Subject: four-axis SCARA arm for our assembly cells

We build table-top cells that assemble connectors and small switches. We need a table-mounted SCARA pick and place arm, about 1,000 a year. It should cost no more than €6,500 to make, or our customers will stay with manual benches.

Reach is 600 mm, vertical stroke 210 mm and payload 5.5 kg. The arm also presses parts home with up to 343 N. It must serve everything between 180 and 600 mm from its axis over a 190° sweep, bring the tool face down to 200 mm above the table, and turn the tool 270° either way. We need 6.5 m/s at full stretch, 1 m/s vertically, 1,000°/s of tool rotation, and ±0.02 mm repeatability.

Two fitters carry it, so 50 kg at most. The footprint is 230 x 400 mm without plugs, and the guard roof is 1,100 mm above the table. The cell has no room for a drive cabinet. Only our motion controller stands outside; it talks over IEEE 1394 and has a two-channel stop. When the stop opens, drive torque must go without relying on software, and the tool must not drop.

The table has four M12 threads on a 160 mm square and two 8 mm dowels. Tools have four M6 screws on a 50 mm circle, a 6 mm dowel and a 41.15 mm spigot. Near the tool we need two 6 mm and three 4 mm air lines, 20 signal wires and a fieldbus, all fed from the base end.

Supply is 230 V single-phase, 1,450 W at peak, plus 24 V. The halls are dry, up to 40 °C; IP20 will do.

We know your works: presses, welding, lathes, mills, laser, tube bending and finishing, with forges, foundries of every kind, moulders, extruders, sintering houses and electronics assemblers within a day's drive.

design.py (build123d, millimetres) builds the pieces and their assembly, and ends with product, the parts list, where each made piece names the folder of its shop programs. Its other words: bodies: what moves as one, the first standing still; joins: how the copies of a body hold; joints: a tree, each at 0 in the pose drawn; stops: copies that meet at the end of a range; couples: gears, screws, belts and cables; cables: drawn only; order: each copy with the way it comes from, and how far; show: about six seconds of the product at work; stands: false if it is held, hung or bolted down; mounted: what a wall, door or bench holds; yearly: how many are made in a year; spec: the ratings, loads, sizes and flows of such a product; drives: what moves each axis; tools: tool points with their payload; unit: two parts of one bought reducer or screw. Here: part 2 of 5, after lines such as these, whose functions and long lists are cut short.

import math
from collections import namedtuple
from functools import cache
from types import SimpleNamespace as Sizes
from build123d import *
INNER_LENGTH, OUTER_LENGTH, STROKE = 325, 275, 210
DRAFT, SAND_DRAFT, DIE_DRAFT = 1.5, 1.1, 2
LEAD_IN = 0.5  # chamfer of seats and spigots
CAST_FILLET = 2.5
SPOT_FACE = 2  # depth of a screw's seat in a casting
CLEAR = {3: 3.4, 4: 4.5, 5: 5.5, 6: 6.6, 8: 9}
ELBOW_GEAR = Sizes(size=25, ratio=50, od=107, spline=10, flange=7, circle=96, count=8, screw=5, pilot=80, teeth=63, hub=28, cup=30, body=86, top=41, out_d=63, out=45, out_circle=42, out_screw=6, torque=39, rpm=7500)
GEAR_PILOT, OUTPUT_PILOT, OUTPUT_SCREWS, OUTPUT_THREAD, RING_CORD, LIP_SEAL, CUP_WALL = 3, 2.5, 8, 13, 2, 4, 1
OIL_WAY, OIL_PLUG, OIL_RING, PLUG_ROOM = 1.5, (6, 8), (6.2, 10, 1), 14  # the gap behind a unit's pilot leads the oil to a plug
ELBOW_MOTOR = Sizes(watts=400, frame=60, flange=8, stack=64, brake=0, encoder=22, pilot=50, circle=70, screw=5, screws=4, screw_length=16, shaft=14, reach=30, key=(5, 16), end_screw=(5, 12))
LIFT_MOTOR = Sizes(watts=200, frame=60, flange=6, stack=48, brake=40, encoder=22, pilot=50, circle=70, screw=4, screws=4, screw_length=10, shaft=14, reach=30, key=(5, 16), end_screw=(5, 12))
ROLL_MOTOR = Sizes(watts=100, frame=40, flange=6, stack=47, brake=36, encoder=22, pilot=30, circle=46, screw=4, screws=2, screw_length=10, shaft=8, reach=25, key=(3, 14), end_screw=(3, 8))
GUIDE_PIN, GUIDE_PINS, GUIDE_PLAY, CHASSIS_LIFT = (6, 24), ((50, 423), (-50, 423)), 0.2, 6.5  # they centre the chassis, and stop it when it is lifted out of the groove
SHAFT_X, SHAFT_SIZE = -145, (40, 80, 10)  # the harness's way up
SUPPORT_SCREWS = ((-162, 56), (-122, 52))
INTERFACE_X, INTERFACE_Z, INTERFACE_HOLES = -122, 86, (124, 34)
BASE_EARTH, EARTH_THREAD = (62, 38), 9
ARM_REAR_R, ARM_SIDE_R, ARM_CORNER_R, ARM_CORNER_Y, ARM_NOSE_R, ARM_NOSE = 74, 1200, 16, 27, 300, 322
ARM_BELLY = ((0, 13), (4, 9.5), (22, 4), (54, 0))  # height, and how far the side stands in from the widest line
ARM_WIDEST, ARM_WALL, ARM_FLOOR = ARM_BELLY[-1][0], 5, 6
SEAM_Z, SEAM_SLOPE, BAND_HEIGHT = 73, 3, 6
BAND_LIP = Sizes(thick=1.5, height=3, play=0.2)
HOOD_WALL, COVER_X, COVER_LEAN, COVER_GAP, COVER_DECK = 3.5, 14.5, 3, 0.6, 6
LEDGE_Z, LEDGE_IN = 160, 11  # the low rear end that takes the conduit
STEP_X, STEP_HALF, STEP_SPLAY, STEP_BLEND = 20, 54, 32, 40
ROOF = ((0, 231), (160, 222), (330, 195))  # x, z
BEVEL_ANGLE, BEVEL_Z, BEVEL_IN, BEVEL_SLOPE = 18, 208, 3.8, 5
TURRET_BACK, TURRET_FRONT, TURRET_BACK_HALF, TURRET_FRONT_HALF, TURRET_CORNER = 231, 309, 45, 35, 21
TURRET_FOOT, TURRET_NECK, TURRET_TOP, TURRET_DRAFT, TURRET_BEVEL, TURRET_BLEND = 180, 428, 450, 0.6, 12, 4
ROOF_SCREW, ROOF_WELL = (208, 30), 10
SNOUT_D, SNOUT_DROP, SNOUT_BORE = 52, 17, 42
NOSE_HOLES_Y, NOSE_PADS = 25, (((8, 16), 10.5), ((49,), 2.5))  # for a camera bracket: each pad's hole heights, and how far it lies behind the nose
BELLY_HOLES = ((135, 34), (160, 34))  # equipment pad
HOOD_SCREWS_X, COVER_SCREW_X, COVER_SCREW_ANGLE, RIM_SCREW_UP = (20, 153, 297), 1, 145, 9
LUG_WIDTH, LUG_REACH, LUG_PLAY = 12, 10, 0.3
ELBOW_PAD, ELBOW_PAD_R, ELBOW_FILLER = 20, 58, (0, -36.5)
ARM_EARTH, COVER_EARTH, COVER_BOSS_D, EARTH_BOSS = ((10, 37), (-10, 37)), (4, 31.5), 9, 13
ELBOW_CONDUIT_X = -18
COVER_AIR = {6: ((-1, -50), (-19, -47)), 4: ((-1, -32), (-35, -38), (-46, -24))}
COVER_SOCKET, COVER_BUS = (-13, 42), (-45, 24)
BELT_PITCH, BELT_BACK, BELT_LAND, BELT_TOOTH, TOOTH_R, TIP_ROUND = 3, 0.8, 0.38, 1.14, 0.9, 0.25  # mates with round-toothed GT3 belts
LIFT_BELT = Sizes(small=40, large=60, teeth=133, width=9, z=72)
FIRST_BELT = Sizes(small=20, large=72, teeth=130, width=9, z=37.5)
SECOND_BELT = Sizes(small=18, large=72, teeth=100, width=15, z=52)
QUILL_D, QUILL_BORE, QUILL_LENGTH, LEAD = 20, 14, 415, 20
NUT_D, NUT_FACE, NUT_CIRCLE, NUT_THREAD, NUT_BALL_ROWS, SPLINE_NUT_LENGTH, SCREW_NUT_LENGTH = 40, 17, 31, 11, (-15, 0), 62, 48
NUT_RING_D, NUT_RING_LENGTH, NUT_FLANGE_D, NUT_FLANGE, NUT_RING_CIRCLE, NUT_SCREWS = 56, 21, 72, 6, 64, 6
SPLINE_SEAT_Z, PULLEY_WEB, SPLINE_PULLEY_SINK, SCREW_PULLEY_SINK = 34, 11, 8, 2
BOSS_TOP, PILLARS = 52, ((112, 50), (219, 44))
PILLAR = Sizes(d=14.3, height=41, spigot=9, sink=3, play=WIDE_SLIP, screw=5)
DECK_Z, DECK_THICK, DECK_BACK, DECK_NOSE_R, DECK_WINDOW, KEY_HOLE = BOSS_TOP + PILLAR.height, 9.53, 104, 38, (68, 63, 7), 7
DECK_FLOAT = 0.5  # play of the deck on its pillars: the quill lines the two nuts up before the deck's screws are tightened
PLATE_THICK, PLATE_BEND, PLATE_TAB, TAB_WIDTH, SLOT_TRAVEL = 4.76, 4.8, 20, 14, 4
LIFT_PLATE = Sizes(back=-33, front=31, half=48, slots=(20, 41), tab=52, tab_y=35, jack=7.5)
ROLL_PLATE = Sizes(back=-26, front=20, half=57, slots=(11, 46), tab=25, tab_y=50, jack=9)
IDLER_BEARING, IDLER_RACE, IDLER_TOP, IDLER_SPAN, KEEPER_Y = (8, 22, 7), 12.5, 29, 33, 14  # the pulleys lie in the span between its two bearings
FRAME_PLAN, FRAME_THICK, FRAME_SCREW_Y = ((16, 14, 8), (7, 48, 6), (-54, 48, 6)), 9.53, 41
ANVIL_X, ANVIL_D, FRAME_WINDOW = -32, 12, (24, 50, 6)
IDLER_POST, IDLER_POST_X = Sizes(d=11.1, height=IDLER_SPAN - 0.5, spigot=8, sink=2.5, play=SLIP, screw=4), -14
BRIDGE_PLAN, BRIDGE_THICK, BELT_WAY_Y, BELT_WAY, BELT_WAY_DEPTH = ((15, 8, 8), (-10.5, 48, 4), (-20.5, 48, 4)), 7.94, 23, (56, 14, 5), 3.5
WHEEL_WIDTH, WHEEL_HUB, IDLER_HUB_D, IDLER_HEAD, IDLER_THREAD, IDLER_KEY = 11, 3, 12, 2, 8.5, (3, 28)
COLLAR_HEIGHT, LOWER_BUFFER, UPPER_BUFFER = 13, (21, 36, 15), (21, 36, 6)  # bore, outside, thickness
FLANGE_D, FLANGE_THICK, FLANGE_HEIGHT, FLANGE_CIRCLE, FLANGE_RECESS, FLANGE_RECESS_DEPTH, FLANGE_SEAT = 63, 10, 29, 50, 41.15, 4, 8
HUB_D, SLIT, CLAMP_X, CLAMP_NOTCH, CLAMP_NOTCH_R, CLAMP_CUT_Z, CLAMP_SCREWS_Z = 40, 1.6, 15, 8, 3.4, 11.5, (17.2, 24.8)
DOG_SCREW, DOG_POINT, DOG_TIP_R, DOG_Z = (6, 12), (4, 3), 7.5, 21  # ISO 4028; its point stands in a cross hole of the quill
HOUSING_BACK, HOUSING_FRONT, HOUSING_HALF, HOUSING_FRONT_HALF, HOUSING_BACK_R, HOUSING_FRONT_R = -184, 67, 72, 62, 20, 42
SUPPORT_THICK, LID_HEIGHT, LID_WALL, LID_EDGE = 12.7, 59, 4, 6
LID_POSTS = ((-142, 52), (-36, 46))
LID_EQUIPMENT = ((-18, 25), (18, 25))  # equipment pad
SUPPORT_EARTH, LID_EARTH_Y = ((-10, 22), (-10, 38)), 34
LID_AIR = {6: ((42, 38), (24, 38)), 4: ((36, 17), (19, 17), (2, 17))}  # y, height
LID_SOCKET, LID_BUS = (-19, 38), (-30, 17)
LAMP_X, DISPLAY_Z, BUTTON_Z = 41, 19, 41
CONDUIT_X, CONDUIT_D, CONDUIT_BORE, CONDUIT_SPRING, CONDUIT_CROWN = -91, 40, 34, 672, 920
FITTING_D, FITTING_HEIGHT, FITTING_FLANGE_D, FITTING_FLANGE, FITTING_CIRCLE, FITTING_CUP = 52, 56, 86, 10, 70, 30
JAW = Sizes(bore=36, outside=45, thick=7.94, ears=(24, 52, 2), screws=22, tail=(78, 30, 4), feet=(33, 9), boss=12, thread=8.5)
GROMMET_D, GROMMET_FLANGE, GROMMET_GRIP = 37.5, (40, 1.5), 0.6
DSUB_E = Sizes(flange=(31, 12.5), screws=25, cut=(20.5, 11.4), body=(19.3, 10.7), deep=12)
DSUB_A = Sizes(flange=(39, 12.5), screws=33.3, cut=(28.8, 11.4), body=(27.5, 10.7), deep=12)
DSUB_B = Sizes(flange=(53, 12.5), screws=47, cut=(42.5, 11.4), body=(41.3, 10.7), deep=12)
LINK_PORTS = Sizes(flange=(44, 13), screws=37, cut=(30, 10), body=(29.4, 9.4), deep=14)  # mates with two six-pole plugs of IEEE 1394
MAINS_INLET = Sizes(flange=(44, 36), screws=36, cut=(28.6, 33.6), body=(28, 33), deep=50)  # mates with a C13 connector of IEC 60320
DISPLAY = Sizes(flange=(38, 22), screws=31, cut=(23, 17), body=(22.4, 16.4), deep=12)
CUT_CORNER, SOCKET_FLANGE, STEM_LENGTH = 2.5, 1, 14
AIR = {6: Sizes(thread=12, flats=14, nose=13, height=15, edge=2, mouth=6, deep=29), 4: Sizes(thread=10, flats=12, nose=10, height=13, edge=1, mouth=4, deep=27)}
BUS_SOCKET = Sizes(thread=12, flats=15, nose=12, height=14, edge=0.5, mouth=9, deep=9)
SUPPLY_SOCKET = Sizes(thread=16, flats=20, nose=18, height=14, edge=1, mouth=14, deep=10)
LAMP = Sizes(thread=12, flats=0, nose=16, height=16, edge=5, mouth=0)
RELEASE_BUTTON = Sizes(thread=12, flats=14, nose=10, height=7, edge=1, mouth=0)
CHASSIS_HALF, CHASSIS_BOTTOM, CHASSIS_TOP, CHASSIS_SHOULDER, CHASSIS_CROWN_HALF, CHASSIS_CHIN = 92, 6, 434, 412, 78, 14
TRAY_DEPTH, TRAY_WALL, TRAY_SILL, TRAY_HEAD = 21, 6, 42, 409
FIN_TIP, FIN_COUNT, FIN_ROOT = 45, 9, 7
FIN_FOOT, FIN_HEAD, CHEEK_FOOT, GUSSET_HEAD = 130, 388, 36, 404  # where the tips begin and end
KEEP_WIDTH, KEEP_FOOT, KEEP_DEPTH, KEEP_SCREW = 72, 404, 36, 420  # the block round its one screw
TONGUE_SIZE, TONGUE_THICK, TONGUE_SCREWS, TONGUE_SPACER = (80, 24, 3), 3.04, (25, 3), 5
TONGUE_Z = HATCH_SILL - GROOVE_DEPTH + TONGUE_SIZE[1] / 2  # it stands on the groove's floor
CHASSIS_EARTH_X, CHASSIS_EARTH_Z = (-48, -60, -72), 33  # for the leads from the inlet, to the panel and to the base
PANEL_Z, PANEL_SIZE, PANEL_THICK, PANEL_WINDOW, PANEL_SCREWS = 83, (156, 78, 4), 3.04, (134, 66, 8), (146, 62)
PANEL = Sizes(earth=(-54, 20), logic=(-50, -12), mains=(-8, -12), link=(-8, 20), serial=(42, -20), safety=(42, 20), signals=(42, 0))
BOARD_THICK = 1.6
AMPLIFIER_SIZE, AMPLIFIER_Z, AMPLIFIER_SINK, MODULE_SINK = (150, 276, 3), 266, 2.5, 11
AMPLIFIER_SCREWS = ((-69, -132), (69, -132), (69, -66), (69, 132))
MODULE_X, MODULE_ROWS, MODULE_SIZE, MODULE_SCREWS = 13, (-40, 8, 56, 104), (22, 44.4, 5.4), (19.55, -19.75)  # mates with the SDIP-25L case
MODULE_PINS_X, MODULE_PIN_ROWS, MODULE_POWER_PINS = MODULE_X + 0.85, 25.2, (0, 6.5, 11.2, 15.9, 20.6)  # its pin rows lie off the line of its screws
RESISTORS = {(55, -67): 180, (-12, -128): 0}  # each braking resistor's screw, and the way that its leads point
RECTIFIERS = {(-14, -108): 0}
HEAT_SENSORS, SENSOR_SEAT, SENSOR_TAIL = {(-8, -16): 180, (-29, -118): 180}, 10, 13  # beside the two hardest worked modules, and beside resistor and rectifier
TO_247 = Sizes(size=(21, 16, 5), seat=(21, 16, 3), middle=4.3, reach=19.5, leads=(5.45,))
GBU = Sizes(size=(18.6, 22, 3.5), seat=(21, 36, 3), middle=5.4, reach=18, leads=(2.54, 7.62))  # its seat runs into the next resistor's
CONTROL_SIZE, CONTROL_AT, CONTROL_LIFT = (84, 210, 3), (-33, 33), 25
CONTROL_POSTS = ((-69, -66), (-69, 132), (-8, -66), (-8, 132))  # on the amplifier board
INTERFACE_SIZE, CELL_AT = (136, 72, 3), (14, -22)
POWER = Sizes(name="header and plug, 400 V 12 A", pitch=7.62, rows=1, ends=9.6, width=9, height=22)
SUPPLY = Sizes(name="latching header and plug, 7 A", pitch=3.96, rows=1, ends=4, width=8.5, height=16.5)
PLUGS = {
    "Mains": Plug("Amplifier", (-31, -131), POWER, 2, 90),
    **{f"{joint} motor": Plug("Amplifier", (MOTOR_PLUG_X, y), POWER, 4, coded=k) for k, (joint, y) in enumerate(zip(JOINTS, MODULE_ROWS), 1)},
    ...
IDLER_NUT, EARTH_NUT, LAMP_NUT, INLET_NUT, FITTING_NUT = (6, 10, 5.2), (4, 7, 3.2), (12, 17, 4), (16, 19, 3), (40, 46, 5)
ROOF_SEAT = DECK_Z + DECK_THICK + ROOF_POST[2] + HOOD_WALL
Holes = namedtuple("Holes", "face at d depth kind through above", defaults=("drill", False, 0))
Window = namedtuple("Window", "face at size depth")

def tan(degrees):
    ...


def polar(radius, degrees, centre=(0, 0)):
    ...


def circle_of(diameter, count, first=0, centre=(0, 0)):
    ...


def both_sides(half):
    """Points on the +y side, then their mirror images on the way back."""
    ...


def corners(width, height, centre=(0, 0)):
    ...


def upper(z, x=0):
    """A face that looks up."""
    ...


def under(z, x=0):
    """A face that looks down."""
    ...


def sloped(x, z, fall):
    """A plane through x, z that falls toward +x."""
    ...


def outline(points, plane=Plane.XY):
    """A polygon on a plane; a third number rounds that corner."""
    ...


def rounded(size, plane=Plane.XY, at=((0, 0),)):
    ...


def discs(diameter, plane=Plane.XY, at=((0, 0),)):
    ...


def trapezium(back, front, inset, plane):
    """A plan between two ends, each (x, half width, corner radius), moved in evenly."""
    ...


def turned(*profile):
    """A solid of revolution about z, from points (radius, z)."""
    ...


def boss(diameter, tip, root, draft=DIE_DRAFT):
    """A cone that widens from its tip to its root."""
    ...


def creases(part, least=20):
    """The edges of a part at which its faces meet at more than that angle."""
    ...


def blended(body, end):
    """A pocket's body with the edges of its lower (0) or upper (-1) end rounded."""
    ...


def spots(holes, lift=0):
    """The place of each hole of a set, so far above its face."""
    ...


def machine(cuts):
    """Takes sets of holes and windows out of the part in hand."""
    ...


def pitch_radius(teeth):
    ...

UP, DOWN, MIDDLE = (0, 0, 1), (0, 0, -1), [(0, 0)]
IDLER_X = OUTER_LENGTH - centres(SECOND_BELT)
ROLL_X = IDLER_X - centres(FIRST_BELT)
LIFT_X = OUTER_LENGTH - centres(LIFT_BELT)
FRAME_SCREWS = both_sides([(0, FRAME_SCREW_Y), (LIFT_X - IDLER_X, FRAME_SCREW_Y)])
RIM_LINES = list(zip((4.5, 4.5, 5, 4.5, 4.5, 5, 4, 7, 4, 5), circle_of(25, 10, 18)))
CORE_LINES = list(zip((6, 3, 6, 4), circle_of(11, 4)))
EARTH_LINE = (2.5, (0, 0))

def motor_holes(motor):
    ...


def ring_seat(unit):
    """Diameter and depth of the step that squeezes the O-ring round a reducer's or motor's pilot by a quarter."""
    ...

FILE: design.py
# ================================================================ outer link, hood and rear cover
def arm_centres():
    """Centres of the plan's nose, corner and side arcs, each arc tangent to the next."""
    nose = Vector(ARM_NOSE - ARM_NOSE_R, 0)
    corner = Vector(nose.X + math.sqrt((ARM_NOSE_R - ARM_CORNER_R) ** 2 - ARM_CORNER_Y**2), ARM_CORNER_Y)
    to_tail, to_corner = ARM_SIDE_R - ARM_REAR_R, ARM_SIDE_R - ARM_CORNER_R
    turn = math.acos((to_tail**2 + corner.length**2 - to_corner**2) / (2 * to_tail * corner.length))
    return nose, corner, Vector(polar(to_tail, math.degrees(math.atan2(corner.Y, corner.X) - turn)))


def arm_plan(plane, inset):
    """The outer link seen from above: a round tail, two long arcs and a blunt nose."""
    nose, corner, side = arm_centres()
    a = -side.normalized() * (ARM_REAR_R - inset)
    b = corner + (corner - side).normalized() * (ARM_CORNER_R - inset)
    c = corner + (corner - nose).normalized() * (ARM_CORNER_R - inset)
    with BuildSketch(plane) as plan:
        with BuildLine():
            ThreePointArc((a.X, -a.Y), (inset - ARM_REAR_R, 0), a)
            ThreePointArc(c, (ARM_NOSE - inset, 0), (c.X, -c.Y))
            for way in (1, -1):
                RadiusArc((a.X, way * a.Y), (b.X, way * b.Y), way * (ARM_SIDE_R - inset))
                RadiusArc((b.X, way * b.Y), (c.X, way * c.Y), way * (ARM_CORNER_R - inset))
        make_face()
    return plan.sketch


def seam(lift=0):
    """The sloping plane of the outer link's rim."""
    return sloped(0, SEAM_Z, SEAM_SLOPE).offset(lift)


def lean(z):
    """How far the sides stand in at a height above the widest line."""
    return (z - ARM_WIDEST) * tan(DRAFT)


def arm_body(*levels):
    """A body with the outer link's plan, through levels (z, inset); each slice is drawn from its wider end."""
    with BuildPart() as body:
        for pair in zip(levels, levels[1:]):
            (z, wide), (end, narrow) = sorted(pair, key=lambda level: level[1])
            extrude(arm_plan(under(z) if end > z else upper(z), wide), abs(end - z), dir=(0, 0, end - z), taper=math.degrees(math.atan((narrow - wide) / abs(end - z))))
    return body.part


@cache
def arm_walls(inset=0):
    """The leaning sides that the link's rim, the band and both covers share."""
    return arm_body(*[(z, inset + lean(z)) for z in (ARM_WIDEST - 5, ROOF[0][1] + 5)])


def rim_face(centre, radius, angle):
    """The covers' skin at a screw, on the arc of the plan about centre."""
    z = SEAM_Z - polar(radius, angle, centre)[0] * tan(SEAM_SLOPE) + BAND_HEIGHT + RIM_SCREW_UP
    return Plane((*polar(radius - lean(z), angle, centre), z), x_dir=polar(1, angle + 90), z_dir=(*polar(1, angle), tan(DRAFT)))


def side_faces(x):
    side = arm_centres()[2]
    return [rim_face((side.X, way * side.Y), ARM_SIDE_R, way * math.degrees(math.acos((x - side.X) / ARM_SIDE_R))) for way in (1, -1)]


def plate_screws(plate):
    return both_sides([(-plate.slots[0], plate.slots[1]), plate.slots])


def socket_cuts(name, face, at, socket, wall):
    return {name: Window(face, [at], (*socket.cut, CUT_CORNER), wall + 0.5), f"{name} threads": Holes(face, [(at[0] + way * socket.screws / 2, at[1]) for way in (1, -1)], 3, wall, "tap", True)}


def rim_holes(faces):
    return {f"rim hole {k}": Holes(face, MIDDLE, CLEAR[4], HOOD_WALL + 0.5, through=True, above=0.5) for k, face in enumerate(faces, 1)}


def nose_cuts(name, heights, sunk):
    face, at = Plane((ARM_NOSE, 0, 0), x_dir=(0, 1, 0), z_dir=(1, 0, 0)), (NOSE_HOLES_Y, -NOSE_HOLES_Y)
    return {f"{name} nose pads": Window(face, [(y, sum(heights) / len(heights)) for y in at], (11, heights[-1] - heights[0] + 11, 3.4), sunk),
            f"{name} nose threads": Holes(face.offset(-sunk), [(y, z) for y in at for z in heights], 4, 7, "tap", heights[0] > SPLINE_SEAT_Z)}


COVER_SEAM = sloped(COVER_X, SEAM_Z + BAND_HEIGHT, 90 - COVER_LEAN)  # the halves of both tools shut on it, so it leans
HOOD_FACES = [face for x in HOOD_SCREWS_X for face in side_faces(x)]
COVER_FACES = [*side_faces(COVER_SCREW_X), *[rim_face((0, 0), ARM_REAR_R, way * COVER_SCREW_ANGLE) for way in (1, -1)]]
ARM_CUTS = {
    "O-ring step": Holes(under(0), MIDDLE, *ring_seat(ELBOW_GEAR), "bore", above=0.5),
    "reducer pilot": Holes(under(0), MIDDLE, ELBOW_GEAR.pilot, GEAR_PILOT + OIL_WAY, "bore", above=0.5),
    "motor pilot": Holes(under(GEAR_PILOT + OIL_WAY), MIDDLE, ELBOW_MOTOR.pilot, ELBOW_PAD - GEAR_PILOT, "bore", True),
    "reducer threads": Holes(under(0), circle_of(ELBOW_GEAR.circle, ELBOW_GEAR.count, 22.5), ELBOW_GEAR.screw, 10, "tap"),
    "equipment threads": Holes(under(0), both_sides(BELLY_HOLES), 5, 9, "tap"),
    "motor threads": Holes(upper(ELBOW_PAD), motor_holes(ELBOW_MOTOR), ELBOW_MOTOR.screw, 10, "tap"),
    "motor O-ring step": Holes(upper(ELBOW_PAD), MIDDLE, *ring_seat(ELBOW_MOTOR), "bore", above=0.5),
    "earth thread": Holes(upper(ELBOW_PAD), ARM_EARTH, 4, EARTH_THREAD, "tap"),
    "oil thread": Holes(upper(ELBOW_PAD), [ELBOW_FILLER], OIL_PLUG[0], ELBOW_PAD - GEAR_PILOT - OIL_WAY, "tap", True),
    "nut spot face": Holes(upper(SPLINE_SEAT_Z + SPOT_FACE, OUTER_LENGTH), MIDDLE, NUT_FLANGE_D + 1, SPOT_FACE, "bore", above=0.5),
    "nut seat": Holes(upper(SPLINE_SEAT_Z, OUTER_LENGTH), MIDDLE, NUT_RING_D, NUT_RING_LENGTH + 0.5, "bore"),
    "snout bore": Holes(upper(SPLINE_SEAT_Z - NUT_RING_LENGTH - 0.5, OUTER_LENGTH), MIDDLE, SNOUT_BORE, SPLINE_SEAT_Z - NUT_RING_LENGTH + SNOUT_DROP, "bore", True, 0.5),
    "nut threads": Holes(upper(SPLINE_SEAT_Z, OUTER_LENGTH), circle_of(NUT_RING_CIRCLE, NUT_SCREWS), 4, 12, "tap"),
    "idler threads": Holes(upper(IDLER_TOP - FRAME_THICK, IDLER_X), FRAME_SCREWS, 4, 11, "tap"),
    "plate threads": Holes(upper(BOSS_TOP, ROLL_X), plate_screws(ROLL_PLATE), 4, 10, "tap"),
    "pillar seats": Holes(upper(BOSS_TOP), both_sides(PILLARS), PILLAR.spigot, PILLAR.sink + 0.5, "bore"),
    "pillar threads": Holes(upper(BOSS_TOP - PILLAR.sink - 0.5), both_sides(PILLARS), PILLAR.screw, 13, "tap"),
    **nose_cuts("low", *NOSE_PADS[0]),
    **nose_cuts("high", *NOSE_PADS[1]),
    **{f"lug thread {k}": Holes(face.offset(-HOOD_WALL), MIDDLE, 4, LUG_REACH - HOOD_WALL + 1, "tap", True) for k, face in enumerate(HOOD_FACES + COVER_FACES, 1)},
}
ARM_PADS = {"plate threads": 11, "pillar seats": 15, "idler threads": 13}  # faced bosses, and their diameters
HOOD_CUTS = {"roof holes": Holes(upper(ROOF_SEAT), both_sides([ROOF_SCREW]), CLEAR[4], HOOD_WALL, through=True), **rim_holes(HOOD_FACES)}
JAW_FEET = both_sides([JAW.feet])
COVER_CUTS = {
    "conduit hole": Holes(upper(LEDGE_Z, ELBOW_CONDUIT_X), MIDDLE, 40.5, COVER_DECK, "bore", True),
    **{f"{tube} mm air threads": Holes(upper(LEDGE_Z), at, AIR[tube].thread, COVER_DECK, "tap", True) for tube, at in COVER_AIR.items()},
    "fieldbus thread": Holes(upper(LEDGE_Z), [COVER_BUS], BUS_SOCKET.thread, COVER_DECK, "tap", True),
    **socket_cuts("user socket", upper(LEDGE_Z), COVER_SOCKET, DSUB_A, COVER_DECK),
    **rim_holes(COVER_FACES),
    "earth thread": Holes(under(LEDGE_Z - EARTH_BOSS), [(COVER_EARTH[0], -COVER_EARTH[1])], 4, EARTH_THREAD, "tap"),
    "clamp threads": Holes(under(LEDGE_Z - JAW.boss, ELBOW_CONDUIT_X).rotated((0, 0, 180)), JAW_FEET, 4, JAW.thread, "tap"),
}


@cache
def arm_form():
    """The outside of the outer link, up to its rim."""
    with BuildPart() as form:
        add(arm_body(*ARM_BELLY, (DECK_Z, lean(DECK_Z))))
        split(bisect_by=seam(), keep=Keep.BOTTOM)
    return form.part


@cache
def arm_casting(stock=0):
    """The open tray with its lugs and bosses, which have stock on top."""
    inside = ((ARM_FLOOR, 14.5), (ARM_BELLY[2][0], ARM_BELLY[2][1] + ARM_WALL), (ARM_WIDEST, ARM_WALL + 1), (DECK_Z, ARM_WALL + 1 - lean(DECK_Z)))
    within = ((2, 14), (ARM_BELLY[2][0], 6.5), *[(z, HOOD_WALL + LUG_PLAY + lean(z)) for z in (ARM_WIDEST, DECK_Z + 10)])  # lugs and bosses reach into the wall, and stay inside the covers
    with BuildPart() as fittings:
        for face in HOOD_FACES + COVER_FACES:
            top = Plane(face.origin + Vector(0, 0, 6), x_dir=face.x_dir, z_dir=DOWN)
            extrude(rounded((LUG_WIDTH, 2 * LUG_REACH, 2), top), top.origin.Z, taper=-1)
        for name, across in ARM_PADS.items():
            for x, y, z in (place.position for place in spots(ARM_CUTS[name])):
                extrude(rounded((across + 1, 31 + across, across / 2), under(z - 2), [(x, -y - math.copysign(15, y))]), z, taper=-DRAFT)
                add(Pos(x, y) * boss(across, z + stock, z - 3))
        add([Pos(x, y) * boss(13, 15, 3) for x, y in both_sides(BELLY_HOLES)])
        add(Pos(IDLER_X + ANVIL_X, 0) * boss(ANVIL_D, IDLER_TOP, 3))  # the idler's jack screw bears on it
        add(boss(2 * ELBOW_PAD_R, ELBOW_PAD - 2, 3))
        extrude(outline(both_sides([(10, ARM_REAR_R), (-ARM_REAR_R, ARM_REAR_R)]), under(ELBOW_PAD - 2)), ELBOW_PAD - 2, taper=-DIE_DRAFT)
        add(boss(ELBOW_MOTOR.circle + 16, ELBOW_PAD + stock, 3))
        extrude(outline(both_sides([(OUTER_LENGTH - 41, 20, 20), (OUTER_LENGTH - 15, 55), (ARM_NOSE, 55)]), under(SPLINE_SEAT_Z + SPOT_FACE)), SPLINE_SEAT_Z, taper=-DIE_DRAFT)
        add(arm_body(*within), mode=Mode.INTERSECT)
    with BuildPart() as casting:
        add(arm_form())
        add(blended(arm_body(*inside), 0), mode=Mode.SUBTRACT)
        add(fittings.part)
        add(Pos(OUTER_LENGTH, 0) * turned((0, -SNOUT_DROP), (SNOUT_D / 2 - 0.5, -SNOUT_DROP, 1.5), (SNOUT_D / 2, 1), (0, 1)))
    return casting.part


def make_outer_link():
    with BuildPart() as link:
        add(arm_casting())
        machine(ARM_CUTS)
    return link.part


def turret_plan(z, inset):
    inset += (z - TURRET_FOOT) * tan(TURRET_DRAFT)
    return trapezium((TURRET_BACK, TURRET_BACK_HALF, TURRET_CORNER), (TURRET_FRONT, TURRET_FRONT_HALF, TURRET_CORNER), inset, upper(z))


@cache
def hood_form(inset=0):
    """Hood and rear cover as one body, or the room so far inside them."""
    bevel, drop = sloped(0, BEVEL_Z, BEVEL_SLOPE), LEDGE_Z - ARM_WIDEST + 10
    step, half = STEP_X + inset - drop * tan(DRAFT), STEP_HALF - inset * 0.6
    with BuildPart() as stepped:  # the tall front with its splayed rear corners, and the low bevelled tail
        plan = [(ARM_NOSE + 30, half + 40), (step + 40 / tan(STEP_SPLAY), half + 40), (step, half + 2, 12 - inset)]
        extrude(outline(both_sides(plan), upper(LEDGE_Z - drop)), 200, taper=DRAFT)
        add(arm_body(*[(LEDGE_Z - down, LEDGE_IN + inset - down * tan(BEVEL_ANGLE)) for down in (drop, inset)]))
        valleys = [e for e in creases(stepped.part) if abs(e.bounding_box().max.Z - LEDGE_Z + inset) < 1 and e.center().Z < LEDGE_Z - 20]
        fillet(valleys, STEP_BLEND + inset)
    with BuildPart() as turret:
        extrude(turret_plan(TURRET_FOOT, inset), TURRET_NECK - TURRET_FOOT, taper=TURRET_DRAFT)
        extrude(turret.faces().sort_by(Axis.Z)[-1], TURRET_TOP - TURRET_NECK - inset, taper=TURRET_BEVEL)
        fillet(turret.edges().group_by(Axis.Z)[-1], 5 - inset)
    with BuildPart() as roofed:
        loft([arm_plan(bevel.offset(rise), BEVEL_IN + inset + rise * tan(BEVEL_ANGLE)) for rise in (-180, 33 - 2 * inset)], ruled=True)
        with BuildSketch(Plane.XZ):
            with BuildLine():
                roof = ThreePointArc(*[(x, z - inset) for x, z in ROOF])
            with Locations(roof.arc_center):
                Circle(roof.radius)
        extrude(amount=200, both=True, mode=Mode.INTERSECT)
        fillet(roofed.faces().filter_by(GeomType.CYLINDER)[0].edges(), 5 - inset)
    with BuildPart() as form:
        add(arm_walls(inset))
        add(roofed.part, mode=Mode.INTERSECT)
        add(stepped.part, mode=Mode.INTERSECT)
        add(turret.part)
        fillet([e for e in creases(form.part, 25) if e.center().X > TURRET_BACK - 5 and TURRET_FOOT < e.center().Z < ROOF[0][1]], TURRET_BLEND + inset)
        if not inset:
            fillet([e for e in creases(form.part, 22) if e.center().X < STEP_X + 40 and e.center().Z > SEAM_Z], 2)
        wells = [Pos(x, y) * boss(ROOF_WELL + 2 * inset, ROOF_SEAT - inset, ROOF[0][1], 5) for x, y in both_sides([ROOF_SCREW])]
        add(wells, mode=Mode.SUBTRACT)
    return form.part

@cache
def hood_shell():
    with BuildPart() as shell:
        add(hood_form())
        split(bisect_by=seam(BAND_HEIGHT))
        add(hood_form(HOOD_WALL), mode=Mode.SUBTRACT)
    return shell.part


def hood_moulding():
    with BuildPart() as hood:
        add(hood_shell())
        split(bisect_by=COVER_SEAM.offset(COVER_GAP))
    return hood.part


def make_hood():
    with BuildPart() as hood:
        add(hood_moulding())
        machine(HOOD_CUTS)
    return hood.part


def cover_casting():
    with BuildPart() as deck:  # thickened for the fittings' threads
        add(hood_form(HOOD_WALL / 2))
        split(bisect_by=upper(LEDGE_Z - COVER_DECK))
    with BuildPart() as cover:
        add(hood_shell())
        add(deck.part)
        for name, height in (("earth thread", EARTH_BOSS), ("clamp threads", JAW.boss)):
            add([place * boss(COVER_BOSS_D, 0, 2 - height, 5) for place in spots(COVER_CUTS[name])])
        split(bisect_by=COVER_SEAM, keep=Keep.BOTTOM)
    return cover.part


def make_rear_cover():
    with BuildPart() as cover:
        add(cover_casting())
        machine(COVER_CUTS)
    return cover.part


def make_trim_band():
    """The soft strip between the link's rim and its covers. Between the lugs, its lip stands up behind the covers' edges and keeps it in."""
    with BuildPart() as lip:
        add(arm_walls(HOOD_WALL + BAND_LIP.play))
        split(bisect_by=seam(BAND_HEIGHT + BAND_LIP.height), keep=Keep.BOTTOM)
    with BuildPart() as notches:
        for face in HOOD_FACES + COVER_FACES:
            extrude(rounded((LUG_WIDTH + 3, 2 * LUG_REACH, 2), Plane(face.origin, x_dir=face.x_dir, z_dir=DOWN)), 2 * RIM_SCREW_UP, taper=-DRAFT)
        add(arm_walls(HOOD_WALL), mode=Mode.INTERSECT)
    with BuildPart() as band:
        add(arm_walls())
        split(bisect_by=seam(BAND_HEIGHT), keep=Keep.BOTTOM)
        add(lip.part)
        split(bisect_by=seam())
        add(arm_walls(HOOD_WALL + BAND_LIP.play + BAND_LIP.thick), mode=Mode.SUBTRACT)
        add(notches.part, mode=Mode.SUBTRACT)
    return band.part


# ================================================================ shoulder housing
LID_BACK = Plane((HOUSING_BACK, 0, 0), x_dir=(0, -1, 0), z_dir=(-1, 0, tan(DIE_DRAFT)))
LID_FRONT = Plane((HOUSING_FRONT, 0, 0), x_dir=(0, 1, 0), z_dir=(1, 0, tan(DIE_DRAFT)))
LID_PAD = 2 * LID_WALL  # the top is thicker under the conduit
LID_CUTS = {
    "conduit hole": Holes(upper(LID_HEIGHT, CONDUIT_X), MIDDLE, 50, LID_PAD, "bore", True),
    "fitting threads": Holes(upper(LID_HEIGHT, CONDUIT_X), circle_of(FITTING_CIRCLE, 4, 45), 4, LID_PAD, "tap", True),
    "clamp threads": Holes(upper(LID_HEIGHT, CONDUIT_X), JAW_FEET, 4, LID_PAD, "tap", True),  # the fitting's flange covers them, and the earth thread
    "screw holes": Holes(upper(LID_HEIGHT), both_sides(LID_POSTS), CLEAR[4], LID_WALL, through=True),
    "equipment threads": Holes(upper(LID_HEIGHT), both_sides(LID_EQUIPMENT), 4, 6, "tap"),
    "lamp hole": Holes(upper(LID_HEIGHT, LAMP_X), MIDDLE, LAMP.thread + 0.2, LID_WALL, through=True),
    **{f"{tube} mm air threads": Holes(LID_BACK, [(-y, z) for y, z in at], AIR[tube].thread, LID_WALL, "tap", True) for tube, at in LID_AIR.items()},
    "fieldbus thread": Holes(LID_BACK, [(-LID_BUS[0], LID_BUS[1])], BUS_SOCKET.thread, LID_WALL, "tap", True),
    **socket_cuts("user socket", LID_BACK, (-LID_SOCKET[0], LID_SOCKET[1]), DSUB_B, LID_WALL),
    **socket_cuts("display", LID_FRONT, (0, DISPLAY_Z), DISPLAY, LID_WALL),
    "button thread": Holes(LID_FRONT, [(0, BUTTON_Z)], RELEASE_BUTTON.thread, LID_WALL, "tap", True),
    "earth thread": Holes(under(LID_HEIGHT - LID_PAD, CONDUIT_X), [(0, -LID_EARTH_Y)], 4, LID_PAD, "tap", True),
}
SUPPORT_CUTS = {
    "screw holes": Holes(upper(SUPPORT_THICK), both_sides(SUPPORT_SCREWS), CLEAR[6], SUPPORT_THICK, through=True),
    "post threads": Holes(upper(SUPPORT_THICK), both_sides(LID_POSTS), 4, 8, "tap"),
    "earth thread": Holes(upper(SUPPORT_THICK), SUPPORT_EARTH, 4, EARTH_THREAD, "tap"),
}


def housing_plan(z, inset):
    return trapezium((HOUSING_BACK, HOUSING_HALF, HOUSING_BACK_R), (HOUSING_FRONT, HOUSING_FRONT_HALF, HOUSING_FRONT_R), inset, upper(z))


def support_blank():
    with BuildPart() as plate:
        extrude(housing_plan(0, 0), SUPPORT_THICK)
        extrude(rounded(SHAFT_SIZE, upper(0, SHAFT_X)), SUPPORT_THICK, mode=Mode.SUBTRACT)
        Hole(PLUG_ROOM / 2)  # for the shoulder's filler tube
    return plate.part


def make_harness_support():
    with BuildPart() as support:
        add(support_blank())
        machine(SUPPORT_CUTS)
    return support.part


@cache
def lid_form(inset=0):
    with BuildPart() as form:
        extrude(housing_plan(0, inset), LID_HEIGHT - inset, taper=DIE_DRAFT)
        fillet(form.edges().group_by(Axis.Z)[-1], LID_EDGE - inset * 0.75)
    return form.part


def lid_casting():
    with BuildPart() as lid:
        add(lid_form())
        add(lid_form(LID_WALL), mode=Mode.SUBTRACT)
        add(Pos(CONDUIT_X, 0) * boss(FITTING_CIRCLE + 12, LID_HEIGHT - LID_PAD, LID_HEIGHT - 2, 30))
        add([Pos(x, y) * boss(10, LID_HEIGHT - 10, LID_HEIGHT - 2, 10) for x, y in both_sides(LID_EQUIPMENT)])
    return lid.part


def make_harness_lid():
    with BuildPart() as lid:
        add(lid_casting())
        machine(LID_CUTS)
    return lid.part


def make_harness_grommet():
    """The lines are threaded through it before their plugs go on. It is drawn as moulded; the jaws close it onto them, and its flange takes their pull"""
    flange_d, flange = GROMMET_FLANGE
    with BuildPart() as grommet:
        extrude(discs(flange_d), flange, taper=DRAFT)
        extrude(discs(GROMMET_D, upper(flange)), JAW.thick, taper=DRAFT)
        for d, at in (*RIM_LINES, *CORE_LINES, EARTH_LINE):
            extrude(discs(d - GROMMET_GRIP, at=[at]), flange + JAW.thick, taper=-DRAFT, mode=Mode.SUBTRACT)
    return grommet.part


JAW_EAR, JAW_SCREWS = JAW.ears[0] / 2, both_sides([(0, JAW.screws)])
JAW_SPLIT = Plane((0, 0, JAW.thick / 2), x_dir=UP, z_dir=(-1, 0, 0))
FIXED_JAW_CUTS = {"threads": Holes(JAW_SPLIT, JAW_SCREWS, 3, JAW_EAR, "tap", True), "tail holes": Holes(upper(JAW.thick), JAW_FEET, CLEAR[4], JAW.thick, through=True)}
LOOSE_JAW_CUTS = {"screw holes": Holes(JAW_SPLIT.offset(JAW_EAR), JAW_SCREWS, CLEAR[3], JAW_EAR, through=True)}


def jaw_plan(fixed):
    """Half of a harness clamp: the fixed jaw lies toward +x and has the tail."""
    with BuildSketch() as plan:
        Circle(JAW.outside / 2)
        RectangleRounded(*JAW.ears)
        if fixed:
            RectangleRounded(*JAW.tail)
        Circle(JAW.bore / 2, mode=Mode.SUBTRACT)
        Rectangle(JAW.tail[0], 2 * JAW.ears[1], align=(Align.MIN if fixed else Align.MAX, Align.CENTER), mode=Mode.INTERSECT)
    return plan.sketch


def make_clamp_bracket():
    with BuildPart() as jaw:
        extrude(jaw_plan(fixed=True), JAW.thick, dir=UP)
        machine(FIXED_JAW_CUTS)
    return jaw.part


def make_clamp_jaw():
    with BuildPart() as jaw:
        extrude(jaw_plan(fixed=False), JAW.thick, dir=UP)
        machine(LOOSE_JAW_CUTS)
    return jaw.part


# ================================================================ amplifier chassis and boards
def on_chassis(points):
    """Points of the amplifier board, on a face of the chassis that looks toward it."""
    return [(-x, -y - AMPLIFIER_Z) for x, y in points]


def by_screws(screws, *points):
    """These points of each flat case, on the amplifier board."""
    return [polar(x, turn, polar(y, turn + 90, screw)) for screw, turn in screws.items() for x, y in points]


FLAT_CASES = ((RESISTORS, TO_247), (RECTIFIERS, GBU))
MODULE_HOLES = [(MODULE_X, y + along) for y in MODULE_ROWS for along in MODULE_SCREWS]
GUIDE_SLOT = (GUIDE_PIN[0] + GUIDE_PLAY, GUIDE_PIN[0] + CHASSIS_LIFT + 1, 3)
CHASSIS_CUTS = {
    "board threads": Holes(under(AMPLIFIER_SINK), on_chassis(AMPLIFIER_SCREWS + CONTROL_POSTS), 3, 8, "tap"),
    "module threads": Holes(under(MODULE_SINK), on_chassis(MODULE_HOLES), 3, 6, "tap"),
    "resistor threads": Holes(under(MODULE_SINK), on_chassis(RESISTORS), 3, 6, "tap"),
    "rectifier thread": Holes(under(MODULE_SINK), on_chassis(RECTIFIERS), 3, 6, "tap"),
    "sensor threads": Holes(under(MODULE_SINK), on_chassis(HEAT_SENSORS), 3, 6, "tap"),
    "guide slots": Window(under(0), [(x, (CHASSIS_LIFT - 1) / 2 - y) for x, y in GUIDE_PINS], GUIDE_SLOT, GUIDE_PIN[1] / 2 + 1),
    "earth thread": Holes(under(0), [(x, -CHASSIS_EARTH_Z) for x in CHASSIS_EARTH_X], 4, EARTH_THREAD, "tap"),
    "tongue threads": Holes(under(0), [(way * TONGUE_SCREWS[0], -TONGUE_Z - TONGUE_SCREWS[1]) for way in (1, -1)], 4, 10, "tap"),
    "screw well": Holes(upper(KEEP_DEPTH), [(0, KEEP_SCREW)], 12, 7, "bore"),
    "screw hole": Holes(upper(KEEP_DEPTH - 7), [(0, KEEP_SCREW)], CLEAR[6], KEEP_DEPTH - 7, through=True),
    "panel window": Window(upper(TRAY_DEPTH), [(0, PANEL_Z)], PANEL_WINDOW, TRAY_WALL + 0.5),
    "panel threads": Holes(upper(TRAY_DEPTH), corners(*PANEL_SCREWS, (0, PANEL_Z)), 3, TRAY_WALL, "tap", True),
}


def tray_plan(z):
    side, end = z * tan(DIE_DRAFT), z * tan(CHASSIS_CHIN)
    half = [(CHASSIS_HALF - side, CHASSIS_BOTTOM + end, 3), (CHASSIS_HALF - side, CHASSIS_SHOULDER - side, 3), (CHASSIS_CROWN_HALF - side, CHASSIS_TOP - end, 3)]
    return outline([*half, *[(-x, y, r) for x, y, r in reversed(half)]], upper(z))


def fins(places, profile):
    """Drafted fins at places across the chassis, with a side view of points (y, z)."""
    root, taper = TRAY_DEPTH - 1, (FIN_TIP + 2 - TRAY_DEPTH) * tan(DIE_DRAFT)
    with BuildPart() as comb:
        for x in places:
            sides = []
            for way in (1, -1):  # each flank runs out into the tray, but for the outer ones
                foot, toe = x + way * FIN_ROOT / 2, x + way * (FIN_ROOT / 2 + CAST_FILLET)
                run_out = [(toe, root), (toe, TRAY_DEPTH), (foot, TRAY_DEPTH, CAST_FILLET)] if abs(toe) < CHASSIS_HALF else [(foot, root)]
                sides.append([*run_out, (foot - way * taper, FIN_TIP + 1)])
            section = sides[0] + sides[1][::-1]
            extrude(outline(section, Plane.XZ), CHASSIS_TOP, dir=(0, 1, 0))
        extrude(outline(profile, Plane.YZ), CHASSIS_HALF, both=True, mode=Mode.INTERSECT)
    return comb.part


@cache
def chassis_casting(stock=0):
    """The finned tray, with stock on its rim, its board bosses and the seats of the power modules, braking resistors, rectifier and heat sensors."""
    root, floor = TRAY_DEPTH - 1, TRAY_DEPTH - TRAY_WALL
    outermost = CHASSIS_HALF - root * tan(DIE_DRAFT) - FIN_ROOT / 2
    places = [outermost * (2 * k / (FIN_COUNT - 1) - 1) for k in range(FIN_COUNT)]
    keep_top = CHASSIS_TOP - 6
    with BuildPart() as chassis:
        loft([tray_plan(-stock), tray_plan(TRAY_DEPTH)], ruled=True)
        add(fins(places[2:-2], [(FIN_FOOT - 3, root), (KEEP_FOOT + 4, root), (FIN_HEAD - 6, FIN_TIP, 3), (FIN_FOOT, FIN_TIP, 3)]))
        add(fins((places[1], places[-2]), [(FIN_FOOT - 3, root), (keep_top, root), (GUSSET_HEAD, FIN_TIP, 3), (FIN_FOOT, FIN_TIP, 3)]))
        add(fins((places[0], places[-1]), [(CHASSIS_BOTTOM + 9, root), (CHASSIS_SHOULDER - 3, root), (CHASSIS_SHOULDER - 4, root + 6, 3), (FIN_HEAD, FIN_TIP, 3), (CHEEK_FOOT, FIN_TIP, 8)]))
        extrude(rounded((KEEP_WIDTH, keep_top - KEEP_FOOT, 3), upper(root), [(0, (keep_top + KEEP_FOOT) / 2)]), KEEP_DEPTH - root, taper=3)
        hollow = (2 * (CHASSIS_HALF - TRAY_WALL - 1), TRAY_HEAD - TRAY_SILL, 6)
        add(blended(extrude(rounded(hollow, under(floor), [(0, -(TRAY_HEAD + TRAY_SILL) / 2)]), TRAY_DEPTH, taper=-3, mode=Mode.PRIVATE), -1), mode=Mode.SUBTRACT)
        extrude(rounded((KEEP_WIDTH / 2 - 16, 12, 3), under(KEEP_DEPTH - TRAY_WALL), [(way * KEEP_WIDTH / 4, -(keep_top + KEEP_FOOT) / 2) for way in (1, -1)]), KEEP_DEPTH, taper=-3, mode=Mode.SUBTRACT)
        add([place * boss(8, stock, AMPLIFIER_SINK - floor - 1, 5) for place in spots(CHASSIS_CUTS["board threads"])])
        rail = (MODULE_SIZE[0], MODULE_ROWS[-1] - MODULE_ROWS[0] + MODULE_SIZE[1] + 4, 3)
        extrude(rounded(rail, upper(MODULE_SINK - stock), [(-MODULE_X, AMPLIFIER_Z + sum(MODULE_ROWS) / len(MODULE_ROWS))]), floor + 1 + stock - MODULE_SINK, taper=-3)
        for screws, case in FLAT_CASES:
            seats = [(x, -y) for x, y in on_chassis(by_screws(screws, (case.middle, 0)))]
            extrude(rounded(case.seat, upper(MODULE_SINK - stock), seats), floor + 1 + stock - MODULE_SINK, taper=-3)
        add([place * boss(SENSOR_SEAT, stock, MODULE_SINK - floor - 1, 5) for place in spots(CHASSIS_CUTS["sensor threads"])])
    return chassis.part


def make_chassis():
    with BuildPart() as chassis:
        add(chassis_casting())
        machine(CHASSIS_CUTS)
    return chassis.part


def make_chassis_tongue():
    with BuildPart() as tongue:
        extrude(rounded(TONGUE_SIZE), TONGUE_THICK)
        extrude(discs(CLEAR[4], at=[(way * TONGUE_SCREWS[0], TONGUE_SCREWS[1]) for way in (1, -1)]), TONGUE_THICK, mode=Mode.SUBTRACT)
    return tongue.part


PANEL_SOCKETS = {"socket": ((PANEL.serial, DSUB_E), (PANEL.safety, DSUB_E), (PANEL.signals, DSUB_A)), "inlet": ((PANEL.link, LINK_PORTS), (PANEL.mains, MAINS_INLET))}
PANEL_CUTS = {f"{name} threads": Holes(upper(PANEL_THICK), [(x + way * socket.screws / 2, y) for (x, y), socket in sockets for way in (1, -1)], 3, PANEL_THICK, "tap", True)
              for name, sockets in PANEL_SOCKETS.items()}
PANEL_CUTS["stud thread"] = Holes(upper(PANEL_THICK), [PANEL.earth], EARTH_NUT[0], PANEL_THICK, "tap", True)


def panel_blank():
    with BuildPart() as panel:
        with BuildSketch():
            RectangleRounded(*PANEL_SIZE)
            for at, socket in PANEL_SOCKETS["socket"] + PANEL_SOCKETS["inlet"]:
                with Locations(at):
                    RectangleRounded(*socket.cut, CUT_CORNER, mode=Mode.SUBTRACT)
            for places, diameter in (((PANEL.logic,), SUPPLY_SOCKET.thread + 0.3), (corners(*PANEL_SCREWS), CLEAR[3])):
                with Locations(*places):
                    Circle(diameter / 2, mode=Mode.SUBTRACT)
        extrude(amount=PANEL_THICK)
    return panel.part


def make_connector_panel():
    with BuildPart() as panel:
        add(panel_blank())
        machine(PANEL_CUTS)
    return panel.part


CONTROL_HOLES = [(x - CONTROL_AT[0], y - CONTROL_AT[1]) for x, y in CONTROL_POSTS]
BOARD_HOLE, INTERFACE_HOLE, DRIVER_HOLE = 3.2, 4.3, 6.4


def pole_at(plug, pole):
    """How far along a plug one of its poles lies."""
    return ((plug.poles / plug.kind.rows + 1) / 2 - pole) * plug.kind.pitch


def lead_holes(kind):
    return [polar(pole_at(plug, k + 1), plug.turn + 90, plug.at) for plug in PLUGS.values() if plug.kind is kind for k in range(plug.poles)]


def make_amplifier_board():
    with BuildPart() as board:
        extrude(rounded(AMPLIFIER_SIZE), BOARD_THICK)
        extrude(discs(BOARD_HOLE, at=AMPLIFIER_SCREWS + CONTROL_POSTS), BOARD_THICK, mode=Mode.SUBTRACT)
        extrude(discs(DRIVER_HOLE, at=[*MODULE_HOLES, *RESISTORS, *RECTIFIERS]), BOARD_THICK, mode=Mode.SUBTRACT)  # the screws of what lies on the chassis go in through these
        leads = [(x, row + y) for row in MODULE_ROWS for x, y in both_sides([(MODULE_PINS_X + MODULE_PIN_ROWS / 2, y) for y in MODULE_POWER_PINS])]
        extrude(discs(1.4, at=leads + lead_holes(POWER)), BOARD_THICK, mode=Mode.SUBTRACT)
        for screws, case in FLAT_CASES:
            extrude(discs(1.5, at=by_screws(screws, *both_sides([(case.reach, y) for y in case.leads]))), BOARD_THICK, mode=Mode.SUBTRACT)
    return board.part


def make_control_board():
    with BuildPart() as board:
        extrude(rounded(CONTROL_SIZE), BOARD_THICK)
        extrude(discs(BOARD_HOLE, at=CONTROL_HOLES), BOARD_THICK, mode=Mode.SUBTRACT)
        extrude(discs(1.7, at=lead_holes(SUPPLY)), BOARD_THICK, mode=Mode.SUBTRACT)
    return board.part


def make_interface_board():
    with BuildPart() as board:
        extrude(rounded(INTERFACE_SIZE), BOARD_THICK)
        extrude(discs(INTERFACE_HOLE, at=corners(*INTERFACE_HOLES)), BOARD_THICK, mode=Mode.SUBTRACT)
        extrude(discs(2.64, at=corners(46.5, 12, CELL_AT)[::2]), BOARD_THICK, mode=Mode.SUBTRACT)  # mates with the pegs of a Keystone 2460 cell holder
    return board.part


# ================================================================ lift and roll drives
DECK_CUTS = {
    "nut seat": Holes(under(0, OUTER_LENGTH), MIDDLE, NUT_RING_D, DECK_THICK, "bore", True),
    "nut threads": Holes(under(0, OUTER_LENGTH), circle_of(NUT_RING_CIRCLE, NUT_SCREWS), 4, DECK_THICK, "tap", True),
    "pillar seats": Holes(under(0), both_sides(PILLARS), PILLAR.spigot + DECK_FLOAT, PILLAR.sink + 0.5, "bore"),
    "pillar holes": Holes(under(0), both_sides(PILLARS), CLEAR[PILLAR.screw], DECK_THICK, through=True),
    "post threads": Holes(under(0), both_sides([ROOF_SCREW]), 4, DECK_THICK, "tap", True),
    "key holes": Holes(under(0, IDLER_X), FRAME_SCREWS, KEY_HOLE, DECK_THICK, through=True),  # the idler's screws are reached through these
    "plate slots": Window(under(0, LIFT_X), plate_screws(LIFT_PLATE), (CLEAR[4] + SLOT_TRAVEL, CLEAR[4], 2.2), DECK_THICK),
}


def deck_plan():
    (_, rear), (front_x, front) = PILLARS
    touch = polar(DECK_NOSE_R, 72, (OUTER_LENGTH, 0))
    with BuildSketch() as plan:
        with BuildLine():
            FilletPolyline(*both_sides([touch, (front_x + 8, front + 8), (DECK_BACK, rear + 8)]), radius=6)
            ThreePointArc((touch[0], -touch[1]), (OUTER_LENGTH + DECK_NOSE_R, 0), touch)
        make_face()
        with Locations((LIFT_X, 0)):
            RectangleRounded(*DECK_WINDOW, mode=Mode.SUBTRACT)
    return plan.sketch


def make_nut_deck():
    with BuildPart() as deck:
        extrude(deck_plan(), DECK_THICK, dir=UP)
        machine(DECK_CUTS)
    return deck.part


def spigoted(post):
    """A hollow post with a spigot on each end; origin in its middle."""
    spigot, bore, shoulder = (post.spigot - post.play) / 2, CLEAR[post.screw] / 2, post.height / 2
    end = shoulder + post.sink
    with BuildPart() as body:
        add(turned(*both_sides([(bore, end), (spigot - LEAD_IN, end), (spigot, end - LEAD_IN), (spigot, shoulder), (post.d / 2, shoulder)])))
    return body.part


def make_pillar():
    return spigoted(PILLAR)


def make_idler_post():
    return spigoted(IDLER_POST)


def plate_cuts(plate, motor):
    jack = Plane((plate.tab, plate.tab_y, PLATE_THICK + plate.jack), x_dir=(0, 1, 0), z_dir=(-1, 0, 0))
    return {"motor threads": Holes(upper(PLATE_THICK), motor_holes(motor), motor.screw, PLATE_THICK, "tap", True), "jack thread": Holes(jack, MIDDLE, 4, PLATE_THICK, "tap", True)}


def plate_plan(plate, motor, tab_end):
    """A motor plate in the flat, with its tab running out to tab_end."""
    near, far, nose = plate.tab_y - TAB_WIDTH / 2, plate.tab_y + TAB_WIDTH / 2, motor.frame / 2 + 3
    with BuildSketch() as plan:
        with Locations(((plate.back + plate.front) / 2, 0)):
            RectangleRounded(plate.front - plate.back, 2 * plate.half, 3)
        RectangleRounded(2 * nose, 2 * nose, 3)
        Polygon((0, near), (tab_end, near), (tab_end, far), (0, far), align=None)
        Circle(motor.pilot / 2 + 0.15, mode=Mode.SUBTRACT)
        if plate is ROLL_PLATE:  # the lift motor's slots are in the deck
            with Locations(*plate_screws(plate)):
                SlotCenterToCenter(SLOT_TRAVEL, CLEAR[4], mode=Mode.SUBTRACT)
        else:
            with Locations(*both_sides([(0, FRAME_SCREW_Y)])):
                Circle(KEY_HOLE / 2, mode=Mode.SUBTRACT)
    return plan.sketch


def motor_plate(plate, motor, cuts):
    """A motor's plate, with an upturned tab for the screw that tensions its belt."""
    start, outside, top = plate.tab - PLATE_BEND, plate.tab + PLATE_THICK, PLATE_THICK + PLATE_TAB
    tab = [(start - 1, 0), (outside, 0, PLATE_BEND + PLATE_THICK), (outside, top), (plate.tab, top), (plate.tab, PLATE_THICK, PLATE_BEND), (start - 1, PLATE_THICK)]
    with BuildPart() as part:
        extrude(plate_plan(plate, motor, start), PLATE_THICK)
        extrude(outline(tab, Plane.XZ.offset(-plate.tab_y)), TAB_WIDTH / 2, both=True)
        machine(cuts)
    return part.part


ROLL_PLATE_CUTS = plate_cuts(ROLL_PLATE, ROLL_MOTOR)
LIFT_PLATE_CUTS = {**plate_cuts(LIFT_PLATE, LIFT_MOTOR), "deck threads": Holes(upper(PLATE_THICK), plate_screws(LIFT_PLATE), 4, PLATE_THICK, "tap", True)}


def make_roll_motor_plate():
    return motor_plate(ROLL_PLATE, ROLL_MOTOR, ROLL_PLATE_CUTS)


def make_lift_motor_plate():
    return motor_plate(LIFT_PLATE, LIFT_MOTOR, LIFT_PLATE_CUTS)


def tip_radius(teeth):
    return pitch_radius(teeth) - BELT_LAND


def toothed(teeth, z=0):
    """A pulley's section: round grooves that the belt's teeth fill, between rounded tips."""
    tip, floor = tip_radius(teeth), tip_radius(teeth) - BELT_TOOTH
    groove, corner = Vector(floor + TOOTH_R, 0), tip - TIP_ROUND
    angle = math.degrees(math.acos((groove.X**2 + corner**2 - (TOOTH_R + TIP_ROUND) ** 2) / (2 * groove.X * corner)))
    x, y, _ = groove + (Vector(polar(corner, angle)) - groove).normalized() * TOOTH_R
    with BuildLine(mode=Mode.PRIVATE) as tooth:
        RadiusArc(polar(tip, -angle), (x, -y), -TIP_ROUND)
        ThreePointArc((x, -y), (floor, 0), (x, y))
        RadiusArc((x, y), polar(tip, angle), -TIP_ROUND)
        RadiusArc(polar(tip, angle), polar(tip, 360 / teeth - angle), -tip)
    with BuildSketch(upper(z)) as section:
        make_face([edge.rotate(Axis.Z, 360 * k / teeth) for k in range(teeth) for edge in tooth.edges()])
    return section.sketch


def pulley_cuts(sink):
    at, width, head = circle_of(NUT_CIRCLE, NUT_SCREWS), sink + PULLEY_WEB, 4.2
    return {"head seats": Holes(upper(width), at, 7.5, head, "bore", above=0.5), "screw holes": Holes(upper(width - head), at, CLEAR[4], PULLEY_WEB - head, through=True)}


def nut_pulley(teeth, sink):
    """A pulley that is centred on the end of a quill nut and screwed to it."""
    bore, seat, width = QUILL_D / 2 + 0.75, NUT_D / 2, sink + PULLEY_WEB
    with BuildPart() as pulley:
        extrude(toothed(teeth), width)
        add(turned((0, 0), (seat + LEAD_IN, 0), (seat, LEAD_IN), (seat, sink), (bore, sink), (bore, width), (0, width)), mode=Mode.SUBTRACT)
        machine(pulley_cuts(sink))
    return pulley.part


def make_spline_pulley():
    return nut_pulley(SECOND_BELT.large, SPLINE_PULLEY_SINK)


def make_screw_pulley():
    return nut_pulley(LIFT_BELT.large, SCREW_PULLEY_SINK)


# The idler: origin on its axis, on top of its lower bearing. That one is held both ways; the upper one is free to slide in the bridge.
PINION_Z, JOURNAL_END, SHAFT_END, SHAFT_TOP = WHEEL_HUB + WHEEL_WIDTH, 1.5 - IDLER_BEARING[2], -IDLER_BEARING[2] - IDLER_THREAD, IDLER_SPAN + IDLER_BEARING[2]
IDLER_POSTS = both_sides([(IDLER_POST_X, FRAME_SCREW_Y)])
KEY_SEAT = Window(Plane((IDLER_BEARING[0] / 2, 0, IDLER_SPAN / 2), x_dir=UP, z_dir=(1, 0, 0)), MIDDLE, (IDLER_KEY[1], IDLER_KEY[0], 1.45), 0.6 * IDLER_KEY[0])  # DIN 6885
FRAME_BACK = FRAME_PLAN[-1][0]

FRAME_CUTS = {
    "bearing seat": Holes(upper(FRAME_THICK), MIDDLE, IDLER_BEARING[1], IDLER_BEARING[2], "bore"),
    "nut clearance": Holes(upper(FRAME_THICK - IDLER_BEARING[2]), MIDDLE, IDLER_BEARING[1] - 3, FRAME_THICK - IDLER_BEARING[2], "bore", True, 0.5),
    "post seats": Holes(upper(FRAME_THICK), IDLER_POSTS, IDLER_POST.spigot, IDLER_POST.sink + 0.5, "bore"),
    "post threads": Holes(upper(FRAME_THICK - IDLER_POST.sink - 0.5), IDLER_POSTS, IDLER_POST.screw, FRAME_THICK - IDLER_POST.sink - 0.5, "tap", True),
    "keeper threads": Holes(upper(FRAME_THICK), both_sides([(0, KEEPER_Y)]), 3, FRAME_THICK, "tap", True),
    "slots": Window(upper(FRAME_THICK), FRAME_SCREWS, DECK_CUTS["plate slots"].size, FRAME_THICK),
    "jack thread": Holes(Plane((FRAME_BACK, 0, FRAME_THICK / 2), x_dir=(0, 1, 0), z_dir=(-1, 0, 0)), MIDDLE, 4, ANVIL_X - FRAME_WINDOW[0] / 2 - FRAME_BACK, "tap", True),
}
BRIDGE_CUTS = {
    "bearing seat": Holes(under(0), MIDDLE, IDLER_BEARING[1], BRIDGE_THICK, "bore", True),
    "post seats": Holes(under(0), IDLER_POSTS, IDLER_POST.spigot, IDLER_POST.sink + 0.5, "bore"),
    "post holes": Holes(under(0), IDLER_POSTS, CLEAR[IDLER_POST.screw], BRIDGE_THICK, through=True),
    "ways for the lift belt": Window(upper(BRIDGE_THICK), both_sides([(0, BELT_WAY_Y)]), BELT_WAY, BELT_WAY_DEPTH),
}


def keyway(bore, key, low, high):
    """Cuts a DIN 6885 keyway on the +x side of a hub."""
    with Locations((0, 0, low)):
        Box((bore + key[0]) / 2, key[0], high - low, align=(Align.MIN, Align.CENTER, Align.MIN), mode=Mode.SUBTRACT)


def make_idler_wheel():
    bore = IDLER_BEARING[0] / 2
    with BuildPart() as wheel:
        extrude(toothed(FIRST_BELT.large, WHEEL_HUB), WHEEL_WIDTH)
        extrude(discs(IDLER_HUB_D), WHEEL_HUB)
        add(turned((0, 0), (bore, 0), (bore, PINION_Z - LEAD_IN), (bore + LEAD_IN, PINION_Z), (0, PINION_Z)), mode=Mode.SUBTRACT)
        keyway(IDLER_BEARING[0], IDLER_KEY, 0, PINION_Z)
    return wheel.part


def make_idler_shaft():
    """Its nut clamps both inner rings and both pulleys against its head."""
    journal, head, screw, top = IDLER_BEARING[0] / 2, IDLER_HUB_D / 2, IDLER_NUT[0] / 2, SHAFT_TOP + IDLER_HEAD
    with BuildPart() as shaft:
        add(turned((0, SHAFT_END), (screw - 0.7, SHAFT_END), (screw, SHAFT_END + 0.7), (screw, JOURNAL_END), (journal - LEAD_IN, JOURNAL_END), (journal, JOURNAL_END + LEAD_IN),
                   (journal, SHAFT_TOP), (head, SHAFT_TOP), (head, top - LEAD_IN), (head - LEAD_IN, top), (0, top)))
        machine({"key seat": KEY_SEAT})
    return shaft.part


def frame_plan():
    with BuildSketch() as plan:
        add(outline(both_sides(FRAME_PLAN)))
        with Locations((ANVIL_X, 0)):
            RectangleRounded(*FRAME_WINDOW, mode=Mode.SUBTRACT)
    return plan.sketch


def make_idler_frame():
    """It slides on four bosses of the link; a jack screw in its rear bar draws the second belt taut."""
    with BuildPart() as frame:
        extrude(frame_plan(), FRAME_THICK, dir=UP)
        machine(FRAME_CUTS)
    return frame.part


def make_idler_bridge():
    with BuildPart() as bridge:
        extrude(outline(both_sides(BRIDGE_PLAN)), BRIDGE_THICK, dir=UP)
        machine(BRIDGE_CUTS)
    return bridge.part


# ================================================================ tool flange and stop collar
NOTCH_FACE = Plane((0, CLAMP_NOTCH, 0), x_dir=(-1, 0, 0), z_dir=(0, 1, 0))


def clamp_cuts(heights):
    at = [(-CLAMP_X, z) for z in heights]
    return {"clamp holes": Holes(NOTCH_FACE, at, CLEAR[4], CLAMP_NOTCH - SLIT / 2 + 0.3), "clamp threads": Holes(NOTCH_FACE.offset(-CLAMP_NOTCH), at, 4, 16, "tap", True)}


def clamp_notch(floor, top, corner=CLAMP_NOTCH_R):
    side = HUB_D / 2 - CLAMP_NOTCH + 3
    return Window(upper(top), [(CLAMP_NOTCH + side / 2, CLAMP_NOTCH + side / 2)], (side, side, corner), top - floor)


def clamp(floor, top, corner=CLAMP_NOTCH_R):
    """Cuts the slit of a clamping hub, and the notch for its screws' heads."""
    machine({"notch": clamp_notch(floor, top, corner)})
    extrude(outline(corners(HUB_D, SLIT, (HUB_D / 2, 0)), upper(floor)), top - floor, dir=UP, mode=Mode.SUBTRACT)


FLANGE_CUTS = {
    "tool threads": Holes(under(0), circle_of(FLANGE_CIRCLE, 4, 45), 6, FLANGE_THICK, "tap", True),
    "dowel hole": Holes(under(0), [(-FLANGE_CIRCLE / 2, 0)], 6, FLANGE_THICK, "ream", True),
    "locating thread": Holes(Plane((-HUB_D / 2, 0, DOG_Z), x_dir=(0, 1, 0), z_dir=(-1, 0, 0)), MIDDLE, DOG_SCREW[0], 11, "tap", True),
    **clamp_cuts(CLAMP_SCREWS_Z),
}
COLLAR_CUTS = clamp_cuts([COLLAR_HEIGHT / 2])
